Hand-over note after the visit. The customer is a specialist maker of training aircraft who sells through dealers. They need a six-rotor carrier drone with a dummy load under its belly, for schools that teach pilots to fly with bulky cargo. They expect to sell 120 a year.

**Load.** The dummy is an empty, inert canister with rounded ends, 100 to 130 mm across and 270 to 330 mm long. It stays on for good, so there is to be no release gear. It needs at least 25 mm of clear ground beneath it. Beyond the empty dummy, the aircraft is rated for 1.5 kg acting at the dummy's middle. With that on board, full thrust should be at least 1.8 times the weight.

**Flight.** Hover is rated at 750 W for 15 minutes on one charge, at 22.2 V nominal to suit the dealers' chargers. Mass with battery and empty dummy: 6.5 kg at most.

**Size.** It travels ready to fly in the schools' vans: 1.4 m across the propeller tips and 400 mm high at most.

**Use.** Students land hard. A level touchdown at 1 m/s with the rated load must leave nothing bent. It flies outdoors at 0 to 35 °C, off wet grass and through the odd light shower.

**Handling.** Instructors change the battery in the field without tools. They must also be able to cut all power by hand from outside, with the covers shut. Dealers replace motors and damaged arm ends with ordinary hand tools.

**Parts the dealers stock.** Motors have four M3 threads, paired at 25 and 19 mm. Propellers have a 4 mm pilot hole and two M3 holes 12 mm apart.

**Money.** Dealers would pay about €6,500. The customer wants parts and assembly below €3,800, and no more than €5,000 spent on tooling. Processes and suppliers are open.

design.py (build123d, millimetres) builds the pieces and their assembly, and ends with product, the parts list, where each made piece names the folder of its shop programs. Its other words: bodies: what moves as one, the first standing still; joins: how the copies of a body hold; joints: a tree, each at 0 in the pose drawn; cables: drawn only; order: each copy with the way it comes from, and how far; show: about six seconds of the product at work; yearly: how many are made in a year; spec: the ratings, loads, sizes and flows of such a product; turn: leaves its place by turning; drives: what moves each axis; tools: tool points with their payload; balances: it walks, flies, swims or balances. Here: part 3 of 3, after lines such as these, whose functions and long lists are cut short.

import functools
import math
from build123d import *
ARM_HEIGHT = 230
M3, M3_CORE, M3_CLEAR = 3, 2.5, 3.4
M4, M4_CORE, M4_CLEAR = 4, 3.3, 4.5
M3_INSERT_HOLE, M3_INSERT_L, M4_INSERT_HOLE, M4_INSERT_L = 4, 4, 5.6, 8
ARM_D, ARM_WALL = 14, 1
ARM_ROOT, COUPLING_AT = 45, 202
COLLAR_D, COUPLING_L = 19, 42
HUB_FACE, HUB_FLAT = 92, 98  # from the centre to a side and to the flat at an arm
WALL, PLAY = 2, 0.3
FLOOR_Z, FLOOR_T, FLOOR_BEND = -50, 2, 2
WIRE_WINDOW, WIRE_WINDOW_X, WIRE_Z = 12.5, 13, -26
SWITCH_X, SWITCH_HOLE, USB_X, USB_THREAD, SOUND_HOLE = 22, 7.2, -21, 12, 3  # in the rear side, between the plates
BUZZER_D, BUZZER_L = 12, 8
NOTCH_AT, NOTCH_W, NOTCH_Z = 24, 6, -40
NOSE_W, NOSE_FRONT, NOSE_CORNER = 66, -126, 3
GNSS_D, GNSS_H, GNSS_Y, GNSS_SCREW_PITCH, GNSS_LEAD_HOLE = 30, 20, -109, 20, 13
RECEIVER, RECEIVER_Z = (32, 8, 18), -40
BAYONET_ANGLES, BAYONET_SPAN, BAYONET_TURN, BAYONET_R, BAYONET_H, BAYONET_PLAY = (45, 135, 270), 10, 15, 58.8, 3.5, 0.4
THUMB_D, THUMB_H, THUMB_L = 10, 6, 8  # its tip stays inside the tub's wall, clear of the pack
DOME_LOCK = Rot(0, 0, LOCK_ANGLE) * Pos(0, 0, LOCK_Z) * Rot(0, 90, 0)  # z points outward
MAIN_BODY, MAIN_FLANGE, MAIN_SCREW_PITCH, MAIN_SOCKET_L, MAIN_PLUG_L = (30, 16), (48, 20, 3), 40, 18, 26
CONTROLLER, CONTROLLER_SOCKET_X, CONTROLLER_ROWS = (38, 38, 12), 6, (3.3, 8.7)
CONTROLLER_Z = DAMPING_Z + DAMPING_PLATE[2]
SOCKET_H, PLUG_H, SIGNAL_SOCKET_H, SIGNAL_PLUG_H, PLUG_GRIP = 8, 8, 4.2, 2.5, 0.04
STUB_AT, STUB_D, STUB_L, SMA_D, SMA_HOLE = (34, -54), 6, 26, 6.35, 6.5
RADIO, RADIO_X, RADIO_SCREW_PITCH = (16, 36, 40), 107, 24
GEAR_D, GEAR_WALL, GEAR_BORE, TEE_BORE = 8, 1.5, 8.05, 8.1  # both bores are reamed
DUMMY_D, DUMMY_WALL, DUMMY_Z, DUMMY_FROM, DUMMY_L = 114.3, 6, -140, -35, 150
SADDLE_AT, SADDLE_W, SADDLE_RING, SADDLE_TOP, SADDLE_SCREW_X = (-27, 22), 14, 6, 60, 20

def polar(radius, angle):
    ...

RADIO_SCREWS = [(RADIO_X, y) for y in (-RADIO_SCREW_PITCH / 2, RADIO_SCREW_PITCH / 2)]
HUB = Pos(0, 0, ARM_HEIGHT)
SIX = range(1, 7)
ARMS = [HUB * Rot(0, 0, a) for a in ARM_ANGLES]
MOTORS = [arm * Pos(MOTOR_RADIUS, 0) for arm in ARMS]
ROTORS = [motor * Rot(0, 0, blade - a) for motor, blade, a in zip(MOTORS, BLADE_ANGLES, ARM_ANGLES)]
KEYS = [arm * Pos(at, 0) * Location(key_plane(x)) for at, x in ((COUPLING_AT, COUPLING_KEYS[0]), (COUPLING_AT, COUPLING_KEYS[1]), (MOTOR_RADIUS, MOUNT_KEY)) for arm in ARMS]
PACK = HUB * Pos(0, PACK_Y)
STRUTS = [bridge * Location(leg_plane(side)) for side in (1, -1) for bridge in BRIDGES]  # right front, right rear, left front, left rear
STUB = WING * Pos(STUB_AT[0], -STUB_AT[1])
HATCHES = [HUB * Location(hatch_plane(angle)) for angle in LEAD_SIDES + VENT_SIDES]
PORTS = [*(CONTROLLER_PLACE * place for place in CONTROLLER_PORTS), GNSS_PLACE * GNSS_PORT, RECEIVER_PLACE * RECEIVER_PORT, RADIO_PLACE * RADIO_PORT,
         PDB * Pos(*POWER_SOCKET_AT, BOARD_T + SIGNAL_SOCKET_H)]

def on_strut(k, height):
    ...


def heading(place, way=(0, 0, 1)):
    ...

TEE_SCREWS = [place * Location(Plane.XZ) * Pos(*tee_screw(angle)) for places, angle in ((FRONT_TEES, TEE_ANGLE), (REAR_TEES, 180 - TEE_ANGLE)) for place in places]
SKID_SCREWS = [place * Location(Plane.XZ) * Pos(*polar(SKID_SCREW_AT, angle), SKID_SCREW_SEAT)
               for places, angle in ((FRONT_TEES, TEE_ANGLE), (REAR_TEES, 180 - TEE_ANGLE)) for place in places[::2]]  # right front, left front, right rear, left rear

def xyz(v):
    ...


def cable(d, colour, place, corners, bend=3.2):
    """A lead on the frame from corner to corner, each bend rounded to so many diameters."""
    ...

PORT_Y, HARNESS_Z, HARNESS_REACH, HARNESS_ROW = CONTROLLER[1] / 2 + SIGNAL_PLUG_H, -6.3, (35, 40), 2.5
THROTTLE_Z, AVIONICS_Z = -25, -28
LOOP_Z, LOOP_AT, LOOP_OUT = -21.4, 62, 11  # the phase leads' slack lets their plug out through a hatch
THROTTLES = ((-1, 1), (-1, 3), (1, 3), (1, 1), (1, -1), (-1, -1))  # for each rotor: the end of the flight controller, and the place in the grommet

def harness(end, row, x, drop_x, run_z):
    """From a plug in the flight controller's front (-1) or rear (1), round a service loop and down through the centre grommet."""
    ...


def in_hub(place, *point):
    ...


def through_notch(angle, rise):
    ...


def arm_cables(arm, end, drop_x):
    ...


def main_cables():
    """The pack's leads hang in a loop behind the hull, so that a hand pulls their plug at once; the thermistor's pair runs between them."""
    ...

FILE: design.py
def avionics_cables():
    gnss, receiver, radio, power = (in_hub(place, 0, 0, SIGNAL_PLUG_H) for place in PORTS[8:])
    receiver_y, radio_x, panel_z = NOSE_FRONT + WALL + RECEIVER[1], RADIO_X + RADIO[0] / 2, CONTROLLER_Z + CONTROLLER_ROWS[1]
    stub, left, right = in_hub(STUB, 0, 0, -5), -WIRE_WINDOW_X, WIRE_WINDOW_X

    def panel_lead(start, x, y, z):
        return cable(1.5, "black", HUB, [(start, PORT_Y, panel_z), (start, HARNESS_REACH[0], panel_z), (x * 0.3, 52, z), (x, y - 6, z), (x, y, z)])

    def aerial_lead(x, aside, rise):
        return [(x, receiver_y, RECEIVER_Z), (x, -109, RECEIVER_Z), (left + aside, -101, WIRE_Z + rise), (left + aside, -78, WIRE_Z + rise), (-30, -54, -32 + rise), *through_notch(210, rise)]

    return [
        cable(2, "red", HUB, [*harness(1, 1, 8.5, 5, AVIONICS_Z), (10, -11, AVIONICS_Z), (*power[:2], AVIONICS_Z), power]),
        panel_lead(-3, SWITCH_X, HUB_FACE - 19, 0), panel_lead(-5, 0, HUB_FACE - WALL - BUZZER_L, 3), panel_lead(-7, USB_X, HUB_FACE - 10, 0),
        cable(2, "black", HUB, [*harness(-1, 1, -8.5, -5, LOOP_Z), (-5, -56, LOOP_Z), (left, -78, WIRE_Z + 3.5), (left, -98, WIRE_Z + 3.5), (0, GNSS_Y, WIRE_Z + 8), gnss]),
        cable(1.5, "black", HUB, [*harness(-1, 0, -4.5, -3, LOOP_Z), (2, -56, LOOP_Z), (right, -78, WIRE_Z), (right, -98, WIRE_Z), (receiver[0], -106, RECEIVER_Z), receiver]),
        # the telemetry radio's lead, with its service loop, and its second aerial, taped to the right arm; the tape is left off
        cable(2, "black", HUB, [*harness(-1, 1, 8.5, 5, LOOP_Z), (40, -24, LOOP_Z), (60, -26, NOTCH_Z), *through_notch(330, 0), (160, -34, -36), (160, -12, -12), (134, *radio[1:]), radio]),
        cable(2, "black", HUB, [(radio_x, 8, -42), (150, 8, -46), (178, 4, -24), (165, 0, -ARM_D / 2)]),
        # the command receiver's three aerials: the stub, and two wires taped to the left arm
        cable(1.2, "black", HUB, [*aerial_lead(-14, -2, -3.6), (-100, -72, -46), (stub[0] + 6, -72, stub[2] - 2), (stub[0] + 6, stub[1], stub[2] - 2), stub]),
        cable(2, "black", HUB, [*aerial_lead(-10, 0, -1.6), (-140, -20, -42), (-185, -8, -48), (-204, -2, -36), (-COUPLING_AT - 4, 0, -COLLAR_D / 2)]),
        cable(2, "black", HUB, [*aerial_lead(-6, 2.5, 0.6), (-103, -24, -14), (-108, -13, 12), (-135, -5, 14), (-COUPLING_AT + COUPLING_L / 2 + 6, 0, ARM_D / 2 + 1)]),
        # a stay cord between the right struts
        cable(3, "black", Pos(), [tuple(on_strut(0, -188) + Vector(0, GEAR_D / 2, 0)), tuple(on_strut(1, -164) - Vector(0, GEAR_D / 2, 0))]),
    ]


# ---------------------------------------------------------------- product
def copies(name, numbers):
    return [f"{name}-{n}" for n in (range(1, numbers + 1) if isinstance(numbers, int) else numbers)]


def put(names, way, travel):
    return {"put": [names] if isinstance(names, str) else names, "from": xyz(way), "travel": travel}


def made(name, material, finish):
    return {name: {"folder": name.lower().replace(" ", "_"), "material": material, "finish": finish}}


def bought(name, what, finish, material, grams, **more):
    return {name: {"bought": what, "finish": finish, "material": material, "grams": grams, **more}}


def tapped(d, pitch, holes, start, end):
    return [{"male": False, "d": d, "pitch": pitch, "from": [x, y, start], "to": [x, y, end]} for x, y in holes]


def propeller_of(k):
    return f"Anticlockwise propeller-{(k + 1) // 2}" if k % 2 else f"Clockwise propeller-{k // 2}"


UP, DOWN, AHEAD, ASTERN = (0, 0, 1), (0, 0, -1), (0, -1, 0), (0, 1, 0)


def motor_steps(k):
    """The shaft is pressed through the upper bearing while the base is open below: a tube anvil passes its bore and backs the inner ring.
    The lower bearing follows under a sleeve that bears on both its rings, with the flange on a fork and the shaft's end on a post, so that no press loads the balls."""
    aside = heading(ROTORS[k - 1], (-1, 0, 0))
    return [
        {"group": f"shaft {k}", "steps": [{"put": [f"Shaft-{k}"]}, put(f"E-clip-{k + 6}", aside, 10)]},
        {"group": f"bell {k}", "steps": [{"put": [f"Bell-{k}"]}, put(f"Magnet ring-{k}", DOWN, 15), put(f"@shaft {k}", UP, 40)]},
        {"group": f"motor {k}", "steps": [
            {"put": [f"Motor base-{k}"]}, put([f"Bearing outer ring-{k + 6}", f"Bearing inner ring-{k + 6}"], UP, 10), put([f"Stator-{k}", f"Winding-{k}"], UP, 15),
            put(f"@bell {k}", UP, 35), put([f"Bearing outer ring-{k}", f"Bearing inner ring-{k}"], DOWN, 10), put(f"Shim-{k}", DOWN, 6), put(f"E-clip-{k}", aside, 25)]}]


def arm_steps(k):
    out, side = heading(ARMS[k - 1], (1, 0, 0)), heading(KEYS[k - 1])
    return [{"group": f"arm {k}", "steps": [
        {"put": [f"Motor mount-{k}"]}, put(f"Lead bush-{k}", out, 10), put(f"@motor {k}", UP, 25), put(copies("Motor screw", range(4 * k - 3, 4 * k + 1)), DOWN, 12),
        put(f"Outer arm-{k}", -out, 25), put(f"Arm coupling-{k}", -out, 30), put(f"Inner arm-{k}", -out, 30),
        put(copies("Key screw", (k, k + 6, k + 12)), side, 10), put(copies("Pinch screw", (k, k + 6, k + 12)), UP, 18)]}]


def phase_plug_step(k):
    """Up off its socket, along the wall and out through the hatch beside it."""
    arm, side = ARMS[k - 1], 1 if k in (1, 2, 4, 5) else -1
    return {"put": [f"Phase plug-{k}"], "path": [[0, 0, 13], xyz(heading(arm, (0, 25 * side, 0))), xyz(heading(arm, polar(20, 30 * side)))]}


def gear_steps(side):
    """side: 0 is the right gear, 1 the left."""
    front, rear = 2 * side + 1, 2 * side + 2
    down = heading(STRUTS[2 * side])
    steps = [{"put": [f"Rail-{side + 1}"]}, put(f"Front tee-{rear}", AHEAD, 20), put(f"Rear tee-{rear}", ASTERN, 20), put(copies("Strut", (front, rear)), -down, 110),
             put([f"Front tee-{front}", f"Rear tee-{front}"], down, 20), put(f"Skid-{side + 1}", AHEAD, 220), put(f"Skid sleeve-{front}", AHEAD, 95),
             put(f"Skid sleeve-{rear}", ASTERN, 95), put(f"Skid cap-{front}", AHEAD, 12), put(f"Skid cap-{rear}", ASTERN, 12)]
    for n in (front, rear, front + 4, rear + 4):
        steps += [put(f"Tee screw-{n}", heading(TEE_SCREWS[n - 1]), 20), put(f"Tee nut-{n}", -heading(TEE_SCREWS[n - 1]), 12)]
    steps += [put(f"Skid screw-{n}", heading(SKID_SCREWS[n - 1]), 14) for n in (side + 1, side + 3)]
    return [{"group": f"gear {side + 1}", "steps": steps}]


ALUMINIUM, TUBING, BLACK, NYLON_BLACK, NYLON_GREY = "aluminium 6061-T6", "aluminium 7075-T6", "black anodised", "#26282b plastic", "#34373a plastic"
STANDARD = {
    "ISO7380 M3x6": ("Key screw", "Board screw", "Main socket screw", "Receiver screw", "Hatch screw", "Radio screw"),
    "ISO7380 M3x8": ("Motor screw", "Post screw", "Lid screw"), "ISO7380 M3x10": ("Strut bolt", "Skid screw"), "ISO7380 M3x12": ("Propeller screw",),
    "ISO7380 M3x14": ("Tee screw", "Tub screw"), "ISO7380 M3x20": ("Clamp bolt",), "ISO7380 M2.5x5": ("Controller screw",), "ISO7380 M4x8": ("Saddle screw", "Bridge screw"),
    "ISO7380 M4x16": ("Band bolt",), "ISO7380 M4x25": ("Gear screw",), "ISO7380 M5x25": ("Tie screw",), "ISO4762 M3x10": ("Pinch screw",),
    "ISO10511 M3": ("Tee nut",), "ISO10511 M4": ("Band nut",), "DIN6799 3.2": ("E-clip",), "BEARING 684": ("Bearing outer ring", "Bearing inner ring"),
    "INSERT M3x4": ("Lid insert", "Hatch insert", "Dome insert"), "STUD M4x12": ("Spacer stud",),
    "STANDOFF M2.5x5": ("Controller standoff",), "STANDOFF M3x5": ("Board standoff",), "STANDOFF M3x8": ("Clamp standoff",)}
STATOR_UNIT = "wound brushless motor stator 45 x 8, 24 slots, 400 rpm/V, 22.2 V 450 W"
SWITCH_UNIT = "arming push switch M7, 5 V 0.1 A, with its nut"
STUB_UNIT = "stub aerial 2.4 GHz, SMA bulkhead with its nut"
SPIN = 720

product = {
    "name": "Six-rotor carrier drone with an inert dummy load",
    "yearly": 120,
    "pieces": {
        **made("Lower plate", ALUMINIUM, BLACK), **made("Upper plate", ALUMINIUM, BLACK), **made("Damping plate", "stainless steel 304", "stainless steel"),
        **made("Root seat", ALUMINIUM, BLACK), **made("Root clamp", ALUMINIUM, BLACK),
        **made("Inner arm", TUBING, BLACK), **made("Outer arm", TUBING, BLACK), **made("Arm coupling", ALUMINIUM, BLACK),
        **made("Motor mount", ALUMINIUM, "dark grey anodised"), **made("Motor base", ALUMINIUM, BLACK), **made("Bell", ALUMINIUM, BLACK),
        **made("Shaft", "stainless steel 420", "stainless steel"), **made("Propeller plate", "aluminium 5052-H32", BLACK),
        **made("Battery post", ALUMINIUM, BLACK), **made("Hub spacer", ALUMINIUM, BLACK),
        **made("Hull", "PA12", NYLON_GREY), **made("Nose lid", "PA12", NYLON_GREY), **made("Lead hatch", "PA12", NYLON_GREY), **made("Vent hatch", "PA12", NYLON_GREY),
        **made("Battery tub", "PA12", NYLON_BLACK), **made("Dome", "PA12", NYLON_BLACK), **made("Deck gasket", "foam", "black foam"), **made("Dome pad", "foam", "black foam"),
        **made("Battery pad", "rubber EPDM", "black rubber"), **made("Bay floor", "aluminium 5052-H32", "#1b2a24 paint"), **made("Carrier", "aluminium 5052-H32", "#1b2a24 paint"),
        **made("Gear bridge", ALUMINIUM, BLACK), **made("Gear tie", ALUMINIUM, BLACK), **made("Strut", TUBING, BLACK), **made("Skid", TUBING, BLACK), **made("Rail", TUBING, BLACK),
        **made("Front tee", "PA12", NYLON_BLACK), **made("Rear tee", "PA12", NYLON_BLACK), **made("Skid sleeve", "foam", "black foam"), **made("Skid cap", "PA12", NYLON_BLACK),
        **made("Saddle", "PA12", NYLON_BLACK), **made("Band", "stainless steel 304", "#26282b paint"), **made("Ballast plate", "aluminium 5052-H32", BLACK),
        **made("Dummy tube", "PVC", NYLON_BLACK), **made("Dummy nose", "PA12", NYLON_BLACK), **made("Dummy tail", "PA12", NYLON_BLACK),
        **made("Speed controller", "FR4", "green"), **made("Distribution board", "FR4", "green"),
        **{name: {"bought": what, **({"finish": "blackened steel"} if what.startswith("ISO") else {})} for what, names in STANDARD.items() for name in names},
        **bought("Stator", STATOR_UNIT, "steel", "steel", 48), **bought("Winding", STATOR_UNIT, "copper", "copper", 28),
        **bought("Magnet ring", "brushless motor rotor ring 52 x 11, 28 neodymium magnets", "blackened steel", "steel", 32),
        **bought("Shim", "shim washer 4 x 5.6 x 0.5, chosen from 0.4 to 0.6 to take up the end float", "brass", "brass", 0.05),
        **bought("Anticlockwise propeller", "balanced carbon propeller 16 x 7 inch, CCW", "#17181c plastic", "carbon fibre", 25),
        **bought("Clockwise propeller", "balanced carbon propeller 16 x 7 inch, CW", "#17181c plastic", "carbon fibre", 25),
        **bought("Lead grommet", "rubber grommet 12 for a 14 hole", "black rubber", "rubber", 0.4), **bought("Centre grommet", "rubber grommet 16 for an 18 hole", "black rubber", "rubber", 0.6),
        **bought("Arm grommet", "rubber grommet for a 14 tube in a 16 hole", "black rubber", "rubber", 0.5), **bought("Lead bush", "split rubber bush 12 x 4 for three 2.5 leads", "black rubber", "rubber", 0.5),
        **bought("Damper", "hollow silicone damping ball 11 x 8, 30 Shore A, 0.6 N/mm", "blue rubber", "silicone", 0.3),
        **bought("Flight controller", "flight controller 5 V 2.5 W, with inertial sensors, barometer and eight JST GH sockets", "#d2691e plastic", "ABS", 32),
        **bought("Satellite receiver", "satellite receiver with compass and helical aerial, 5 V 0.3 W", NYLON_GREY, "ABS", 22,
                 threads=tapped(M3, 0.5, [(s * GNSS_SCREW_PITCH / 2, 0) for s in (-1, 1)], 0, 6)),
        **bought("Command receiver", "radio control receiver 2.4 GHz, 5 V 0.5 W, with failsafe", "black plastic", "ABS", 9),
        **bought("Telemetry radio", "cased telemetry radio 868 MHz, 5 V 2 W, with whip aerial", "aluminium", "aluminium", 45,
                 threads=tapped(M3, 0.5, [(0, y) for _, y in RADIO_SCREWS], 0, 6)),
        **bought("Stub aerial", STUB_UNIT, "black plastic", "brass", 5, threads=[{"male": True, "d": SMA_D, "pitch": 0.706, "from": [0, 0, 0], "to": [0, 0, -5]}]),
        **bought("Aerial nut", "SMA nut 1/4-36", "brass", "brass", 0.5, threads=tapped(SMA_D, 0.706, [(0, 0)], 0, 2)),
        **bought("Arming switch", SWITCH_UNIT, "red plastic", "brass", 4, threads=[{"male": True, "d": 7, "pitch": 0.75, "from": [0, 0, -WALL], "to": [0, 0, 3]}]),
        **bought("Switch nut", "panel nut M7 x 0.75", "chrome", "brass", 0.7, threads=tapped(7, 0.75, [(0, 0)], 0, 1.8)),
        **bought("USB socket", "USB-C panel socket M12 x 1, 5 V 0.5 A, with its cap and lead", "black rubber", "PA6", 5,
                 threads=[{"male": True, "d": USB_THREAD, "pitch": 1, "from": [0, 0, 0], "to": [0, 0, -10]}]),
        **bought("USB nut", "panel nut M12 x 1", "black plastic", "PA6", 0.3, threads=tapped(USB_THREAD, 1, [(0, 0)], 0, 2.5)),
        **bought("Buzzer", "buzzer 12 mm, 5 V 0.15 W", "black plastic", "ABS", 2),
        **bought("Battery", "lithium-ion battery pack 6S3P 21700, 22.2 V 12.6 Ah 135 A, with protection board, fuse and thermistor", "#2f5fa8 plastic", "steel", 1420),
        **bought("Saddle insert", "heat-set insert M4 x 8, 6.3 over its knurl, for a 5.6 hole", "brass", "brass", 1, threads=tapped(M4, 0.7, [(0, 0)], 0, -M4_INSERT_L)),
        **bought("Gap pad", "thermal gap pad 14 x 18 x 3.5", "grey rubber", "silicone", 2),
        **bought("Branch fuse", "surface-mount fuse 25 A, 60 V DC, 10 x 3 x 3", "white plastic", "PA6", 0.3),
        **bought("Dome screw", "knurled thumb screw M3 x 8 with a 10 mm head", "blackened steel", "steel", 4,
                 threads=[{"male": True, "d": M3, "pitch": 0.5, "from": [0, 0, 0], "to": [0, 0, -THUMB_L]}]),
        **bought("Band liner", "self-adhesive EPDM foam tape 14 x 2", "black foam", "foam", 0.6),
        **bought("Phase socket", "MR30 board socket, 15 A continuous, 30 A peak", "yellow plastic", "PA6", 1.2),
        **bought("Phase plug", "MR30 plug, 15 A continuous, 30 A peak", "yellow plastic", "PA6", 1.5),
        **bought("Supply socket", "XT30 board socket, 15 A continuous, 30 A peak", "yellow plastic", "PA6", 1),

        **bought("Supply plug", "XT30 plug, 15 A continuous, 30 A peak", "yellow plastic", "PA6", 1.2),
        **bought("Signal socket", "JST GH board socket, 3 ways", "white plastic", "PA6", 0.2), **bought("Signal plug", "JST GH plug, 3 ways", "white plastic", "PA6", 0.1),
        **bought("Avionics socket", "JST GH board socket, 6 ways", "white plastic", "PA6", 0.3), **bought("Avionics plug", "JST GH plug, 6 ways", "white plastic", "PA6", 0.2),
        **bought("Main socket", "anti-spark panel socket, two poles of 150 A and two signal pins, with two brass nuts", "black plastic", "PA6", 22,
                 threads=tapped(M3, 0.5, [(s * MAIN_SCREW_PITCH / 2, 0) for s in (-1, 1)], MAIN_SOCKET_L - FLOOR_T, MAIN_SOCKET_L - FLOOR_T - MAIN_FLANGE[2])),
        **bought("Main plug", "anti-spark plug, two poles of 150 A and two signal pins", "black plastic", "PA6", 22),
    },
    "bodies": {"frame": ["Lower plate-1"], **{
        f"rotor {k}": [*(f"{name}-{k}" for name in ("Bell", "Magnet ring", "Shaft", "Shim", "Propeller plate")), propeller_of(k), *copies("E-clip", (k, k + 6)),
                       *copies("Bearing inner ring", (k, k + 6)), *copies("Propeller screw", (2 * k - 1, 2 * k))] for k in SIX}},
    "joints": [{"name": f"rotor {k}", "type": "hinge", "on": "frame", "moves": f"rotor {k}", "at": xyz(MOTORS[k - 1].position), "axis": [0, 0, 1]} for k in SIX],
    "drives": [{"joint": f"rotor {k}", "by": [f"Stator-{k}", f"Magnet ring-{k}"], "rated": 0.3, "peak": 0.45, "speed": 36900, "brake": False} for k in SIX],
    "tools": [{"on": "Carrier-1", "at": [0, sum(SADDLE_AT) / 2, ARM_HEIGHT + DUMMY_Z], "payload_kg": 1.5}],
    "balances": True,
    # Screws in metal threads are set with medium threadlocker, except the dome's thumb screw, which is undone by hand; bolts have nylon-insert nuts.
    "joins": [
        *(join for k in SIX for join in (
            [f"Root seat-{k}", f"Inner arm-{k}", "clamp"], [f"Root clamp-{k}", f"Inner arm-{k}", "clamp"],
            [f"Arm coupling-{k}", f"Inner arm-{k}", "clamp"], [f"Arm coupling-{k}", f"Outer arm-{k}", "clamp"], [f"Motor mount-{k}", f"Outer arm-{k}", "clamp"],
            [f"Stator-{k}", f"Motor base-{k}", "glue"], [f"Magnet ring-{k}", f"Bell-{k}", "glue"], [f"Shaft-{k}", f"Bell-{k}", "press"],
            *([f"E-clip-{n}", f"Shaft-{k}", "snap"] for n in (k, k + 6)),
            *([f"Bearing outer ring-{n}", f"Motor base-{k}", "press"] for n in (k, k + 6)), *([f"Bearing inner ring-{n}", f"Shaft-{k}", "press"] for n in (k, k + 6)),
            [f"Lead bush-{k}", f"Motor mount-{k}", "press"], [f"Lead grommet-{k}", "Lower plate-1", "snap"], [f"Arm grommet-{k}", "Hull-1", "snap"], [f"Gap pad-{k}", "Bay floor-1", "glue"], [f"Branch fuse-{k}", "Distribution board-1", "solder"],
            *([f"{kind} socket-{k}", f"Speed controller-{k}", "solder"] for kind in ("Phase", "Supply", "Signal")),
            *([f"{kind} plug-{k}", f"{kind} socket-{k}", "press"] for kind in ("Phase", "Supply", "Signal")))),
        *([name, "Lower plate-1", "press"] for name in copies("Clamp standoff", 24) + copies("Spacer stud", 4)),
        *([name, "Bay floor-1", "press"] for name in copies("Controller standoff", 18) + copies("Board standoff", 4)),
        ["Avionics socket-1", "Distribution board-1", "solder"], ["Main plug-1", "Main socket-1", "press"], ["Centre grommet-1", "Lower plate-1", "snap"],
        *([name, unit, "press"] for name, unit in zip(copies("Avionics plug", 12), 8 * ["Flight controller-1"] + ["Satellite receiver-1", "Command receiver-1", "Telemetry radio-1", "Avionics socket-1"])),
        *([name, plate, "snap"] for name in copies("Damper", 4) for plate in ("Lower plate-1", "Damping plate-1")),
        ["Flight controller-1", "Damping plate-1", "glue"], ["Command receiver-1", "Hull-1", "glue"], ["Buzzer-1", "Hull-1", "glue"],
        ["Battery pad-1", "Battery tub-1", "glue"], ["Deck gasket-1", "Battery tub-1", "glue"], ["Dome pad-1", "Dome-1", "glue"], ["Dome-1", "Battery tub-1", "snap"],
        *([name, "Hull-1", "press"] for name in copies("Lid insert", 2) + copies("Hatch insert", 8)), ["Dome insert-1", "Battery tub-1", "press"],
        *([f"Saddle insert-{n}", f"Saddle-{(n + 1) // 2}", "press"] for n in range(1, 5)),
        *(join for side in (1, 2) for tee_name, n in (("Front tee", 2 * side - 1), ("Rear tee", 2 * side)) for join in (
            [f"{tee_name}-{2 * side - 1}", f"Skid-{side}", "clamp"], [f"{tee_name}-{2 * side - 1}", f"Strut-{n}", "clamp"],
            [f"{tee_name}-{2 * side}", f"Rail-{side}", "clamp"], [f"{tee_name}-{2 * side}", f"Strut-{n}", "clamp"],
            [f"Skid sleeve-{n}", f"Skid-{side}", "glue"], [f"Skid cap-{n}", f"Skid-{side}", "glue"])),
        *([f"Band liner-{n}", f"Band-{n}", "glue"] for n in (1, 2)), ["Dummy nose-1", "Dummy tube-1", "glue"], ["Dummy tail-1", "Dummy tube-1", "glue"],
    ],
    # Rails
    #   22.2 V, 24 A in hover, 33 A with the rated load, 120 A at the most: battery (its own 135 A fuse and protection), 8 AWG leads, 150 A plug (the isolator),
    #     and 8 AWG leads that are soldered into the distribution board on the bench.
    #   22.2 V, a sixth of that each (6 A with the rated load) and 20 A briefly: six 16 AWG branches, each behind its 25 A fuse, from that board to the XT30 sockets of the speed controllers, which make their own 12 V and 3.3 V.
    #   5 V, 1.1 A: the board's 3 A regulator, by a straight six-way lead (Pixhawk DS-009: 5 V, 5 V, current, voltage, ground, ground) to the flight controller.
    # Users
    #   Each motor: its speed controller (six transistors, sensorless), and its own three 16 AWG leads through bush, arm and grommet to the MR30 plug.
    #   Each speed controller: a throttle and telemetry lead. It holds its current to 20 A by a shunt, and stops its motor if that is blocked, the board is hot or the signal ends.
    #   Flight controller, front plugs: rotors 1, 2 and 6; command receiver; satellite receiver; telemetry radio.
    #   Flight controller, rear plugs: rotors 3, 4 and 5; the pack's thermistor (a warning at 55 C, a landing at 60 C); 5 V; arming switch, buzzer and USB socket.
    #   The compass is corrected by the measured battery current.
    #   Stop: the arming switch or the transmitter's stop switch takes away all six throttle signals; the main plug cuts all power.
    "cables": [*(c for arm, throttle in zip(ARMS, THROTTLES) for c in arm_cables(arm, *throttle)), *main_cables(), *avionics_cables()],
    # Hull, floor and undercarriage go onto the spacers' pilots with the hub on its back. The clamp bolts are drawn tight once the arms are in.
    # A plug comes here at the step where it is mated, not with the unit whose lead it ends
    # Service: with its thumb screw out, the dome comes off by a turn of the hand. A hatch opens the plugs of two speed controllers. Under the tub lie the flight controller, whose loops let it lift out,
    # and each arm's key screw and clamp bolts. A motor comes off by four screws, and its leads are drawn out of the arm with their plug. Four screws from below open the bay.
    "order": [
        *(step for k in SIX for step in motor_steps(k) + arm_steps(k)), *gear_steps(0), *gear_steps(1),
        {"group": "lid", "steps": [{"put": ["Nose lid-1"]}, put("Satellite receiver-1", UP, 10), put(copies("Receiver screw", 2), DOWN, 25), put("Avionics plug-9", DOWN, 25)]},
        {"group": "hull", "steps": [
            {"put": ["Hull-1"]}, put(copies("Lid insert", 2), UP, 8), *(put(copies("Hatch insert", (2 * n - 1, 2 * n)), heading(place), 8) for n, place in enumerate(HATCHES, 1)),
            put("Command receiver-1", UP, 40), {"put": ["Avionics plug-10"], "path": [[0, 6, 0], [0, 0, 30]]}]},
        {"group": "floor", "steps": [
            {"put": ["Bay floor-1"]}, put(copies("Controller standoff", 18) + copies("Board standoff", 4), DOWN, 8), put(copies("Gap pad", 6), UP, 8),
            put(copies("Speed controller", 6) + ["Distribution board-1"], UP, 10),
            put([f"{kind} socket-{k}" for kind in ("Phase", "Supply", "Signal") for k in SIX] + ["Avionics socket-1"] + copies("Branch fuse", 6), UP, 12),
            put(copies("Controller screw", 18) + copies("Board screw", 4), UP, 16), put("Main socket-1", AHEAD, 10), put(copies("Main socket screw", 2), ASTERN, 10),
            put([f"{kind} plug-{k}" for kind in ("Supply", "Signal") for k in SIX] + ["Avionics plug-12"], UP, 15)]},
        {"group": "carrier", "steps": [
            {"put": ["Carrier-1"]}, put("Telemetry radio-1", UP, 10), put(copies("Radio screw", 2), DOWN, 30), put("Stub aerial-1", heading(STUB), 12), put("Aerial nut-1", -heading(STUB), 10)]},
        *({"group": f"saddle {n}", "steps": [{"put": [f"Saddle-{n}"]}, put(copies("Saddle insert", (2 * n - 1, 2 * n)), UP, 12)]} for n in (1, 2)),
        {"group": "undercarriage", "steps": [
            {"put": ["Gear bridge-1"]}, put(copies("Gear tie", 2), ASTERN, 10), put(copies("Tie screw", 2), AHEAD, 30), put("Gear bridge-2", ASTERN, 10), put(copies("Tie screw", (3, 4)), ASTERN, 30),
            put("@gear 1", heading(STRUTS[0]), 30), put("@gear 2", heading(STRUTS[2]), 30), put(copies("Strut bolt", 4), ASTERN, 14),
            put("@carrier", UP, 95), put(copies("Bridge screw", 2), UP, 12), put("@saddle 1", DOWN, 30), put("@saddle 2", DOWN, 30), put(copies("Saddle screw", 4), UP, 12)]},
        {"group": "dummy", "steps": [{"put": ["Dummy tube-1"]}, put("Dummy nose-1", AHEAD, 25), put("Dummy tail-1", ASTERN, 25)]},
        *({"group": f"band {n}", "steps": [{"put": [f"Band-{n}"]}, put(f"Band liner-{n}", UP, 70)]} for n in (1, 2)),
        {"group": "tub", "steps": [{"put": ["Battery tub-1"]}, put("Dome insert-1", heading(PACK * DOME_LOCK), 8), put("Deck gasket-1", DOWN, 10), put("Battery pad-1", UP, 55)]},
        {"group": "dome", "steps": [{"put": ["Dome-1"]}, put("Dome pad-1", DOWN, 50)]},
        {"put": ["Lower plate-1"]}, put(copies("Clamp standoff", 24), DOWN, 12), put(copies("Spacer stud", 4), UP, 15),
        put(copies("Lead grommet", 6) + ["Centre grommet-1"] + copies("Damper", 4), UP, 12),
        put(copies("Battery post", 4), UP, 25), put(copies("Post screw", 4), DOWN, 12), put(copies("Hub spacer", 4), DOWN, 15),
        put("@hull", DOWN, 70), put("@floor", DOWN, 45), put("@undercarriage", DOWN, 85), put(copies("Gear screw", 4), DOWN, 30),
        put(["Arming switch-1", "Buzzer-1"], AHEAD, 15), put(["Switch nut-1", "USB socket-1"], ASTERN, 14), put("USB nut-1", AHEAD, 12),
        put("Damping plate-1", UP, 20), put("Flight controller-1", UP, 20), put(copies("Avionics plug", 4), AHEAD, 8), put(copies("Avionics plug", range(5, 9)), ASTERN, 8),
        put("Avionics plug-11", heading(PORTS[10]), 8), *(put(f"Arm grommet-{k}", heading(ARMS[k - 1], (1, 0, 0)), 8) for k in SIX),
        put(copies("Root seat", 6) + copies("Root clamp", 6), UP, 25), put("Upper plate-1", UP, 25), put(copies("Clamp bolt", 24), UP, 25),
        *(put(f"@arm {k}", heading(ARMS[k - 1], (1, 0, 0)), 60) for k in SIX), put(copies("Key screw", range(19, 25)), UP, 10), *(phase_plug_step(k) for k in SIX),
        *(step for n, (name, place) in enumerate(zip(copies("Lead hatch", 2) + copies("Vent hatch", 2), HATCHES), 1)
          for step in (put(name, heading(place), 8), put(copies("Hatch screw", (2 * n - 1, 2 * n)), heading(place), 10))),
        put("@dummy", DOWN, 70), put("@band 1", DOWN, 70), put("@band 2", DOWN, 70), put(copies("Ballast plate", 2), UP, 12), put(copies("Band bolt", 4), DOWN, 20), put(copies("Band nut", 4), UP, 10),
        {"put": ["@lid"], "path": [[0, 0, 8], [0, -3, 0], [0, 0, 22]]}, put(copies("Lid screw", 2), UP, 25), put("@tub", UP, 15), put(copies("Tub screw", 4), UP, 65), put("Battery-1", UP, 50),
        {**put("@dome", UP, 50), "turn": {"at": xyz(PACK.position), "axis": [0, 0, 1], "angle": BAYONET_TURN}}, put("Dome screw-1", heading(PACK * DOME_LOCK), 14), put("Main plug-1", ASTERN, 15),
        put([propeller_of(k) for k in SIX], UP, 12), put(copies("Propeller plate", 6), UP, 8), put(copies("Propeller screw", 12), UP, 16),
    ],
    "show": [
        {"move": {f"rotor {k}": SPIN * turns * (1 if k % 2 else -1) + SPIN * yaw * (k % 2) for k in SIX}, "seconds": seconds, "steady": True}
        for turns, yaw, seconds in ((0.5, 0, 1.2), (2.5, 0, 1.6), (4, 1, 1.6), (6, 1, 1.6))],
    "spec": {"grams": 5900, "volts": 22.2, "watts": 750, "run_hours": 0.25},
}
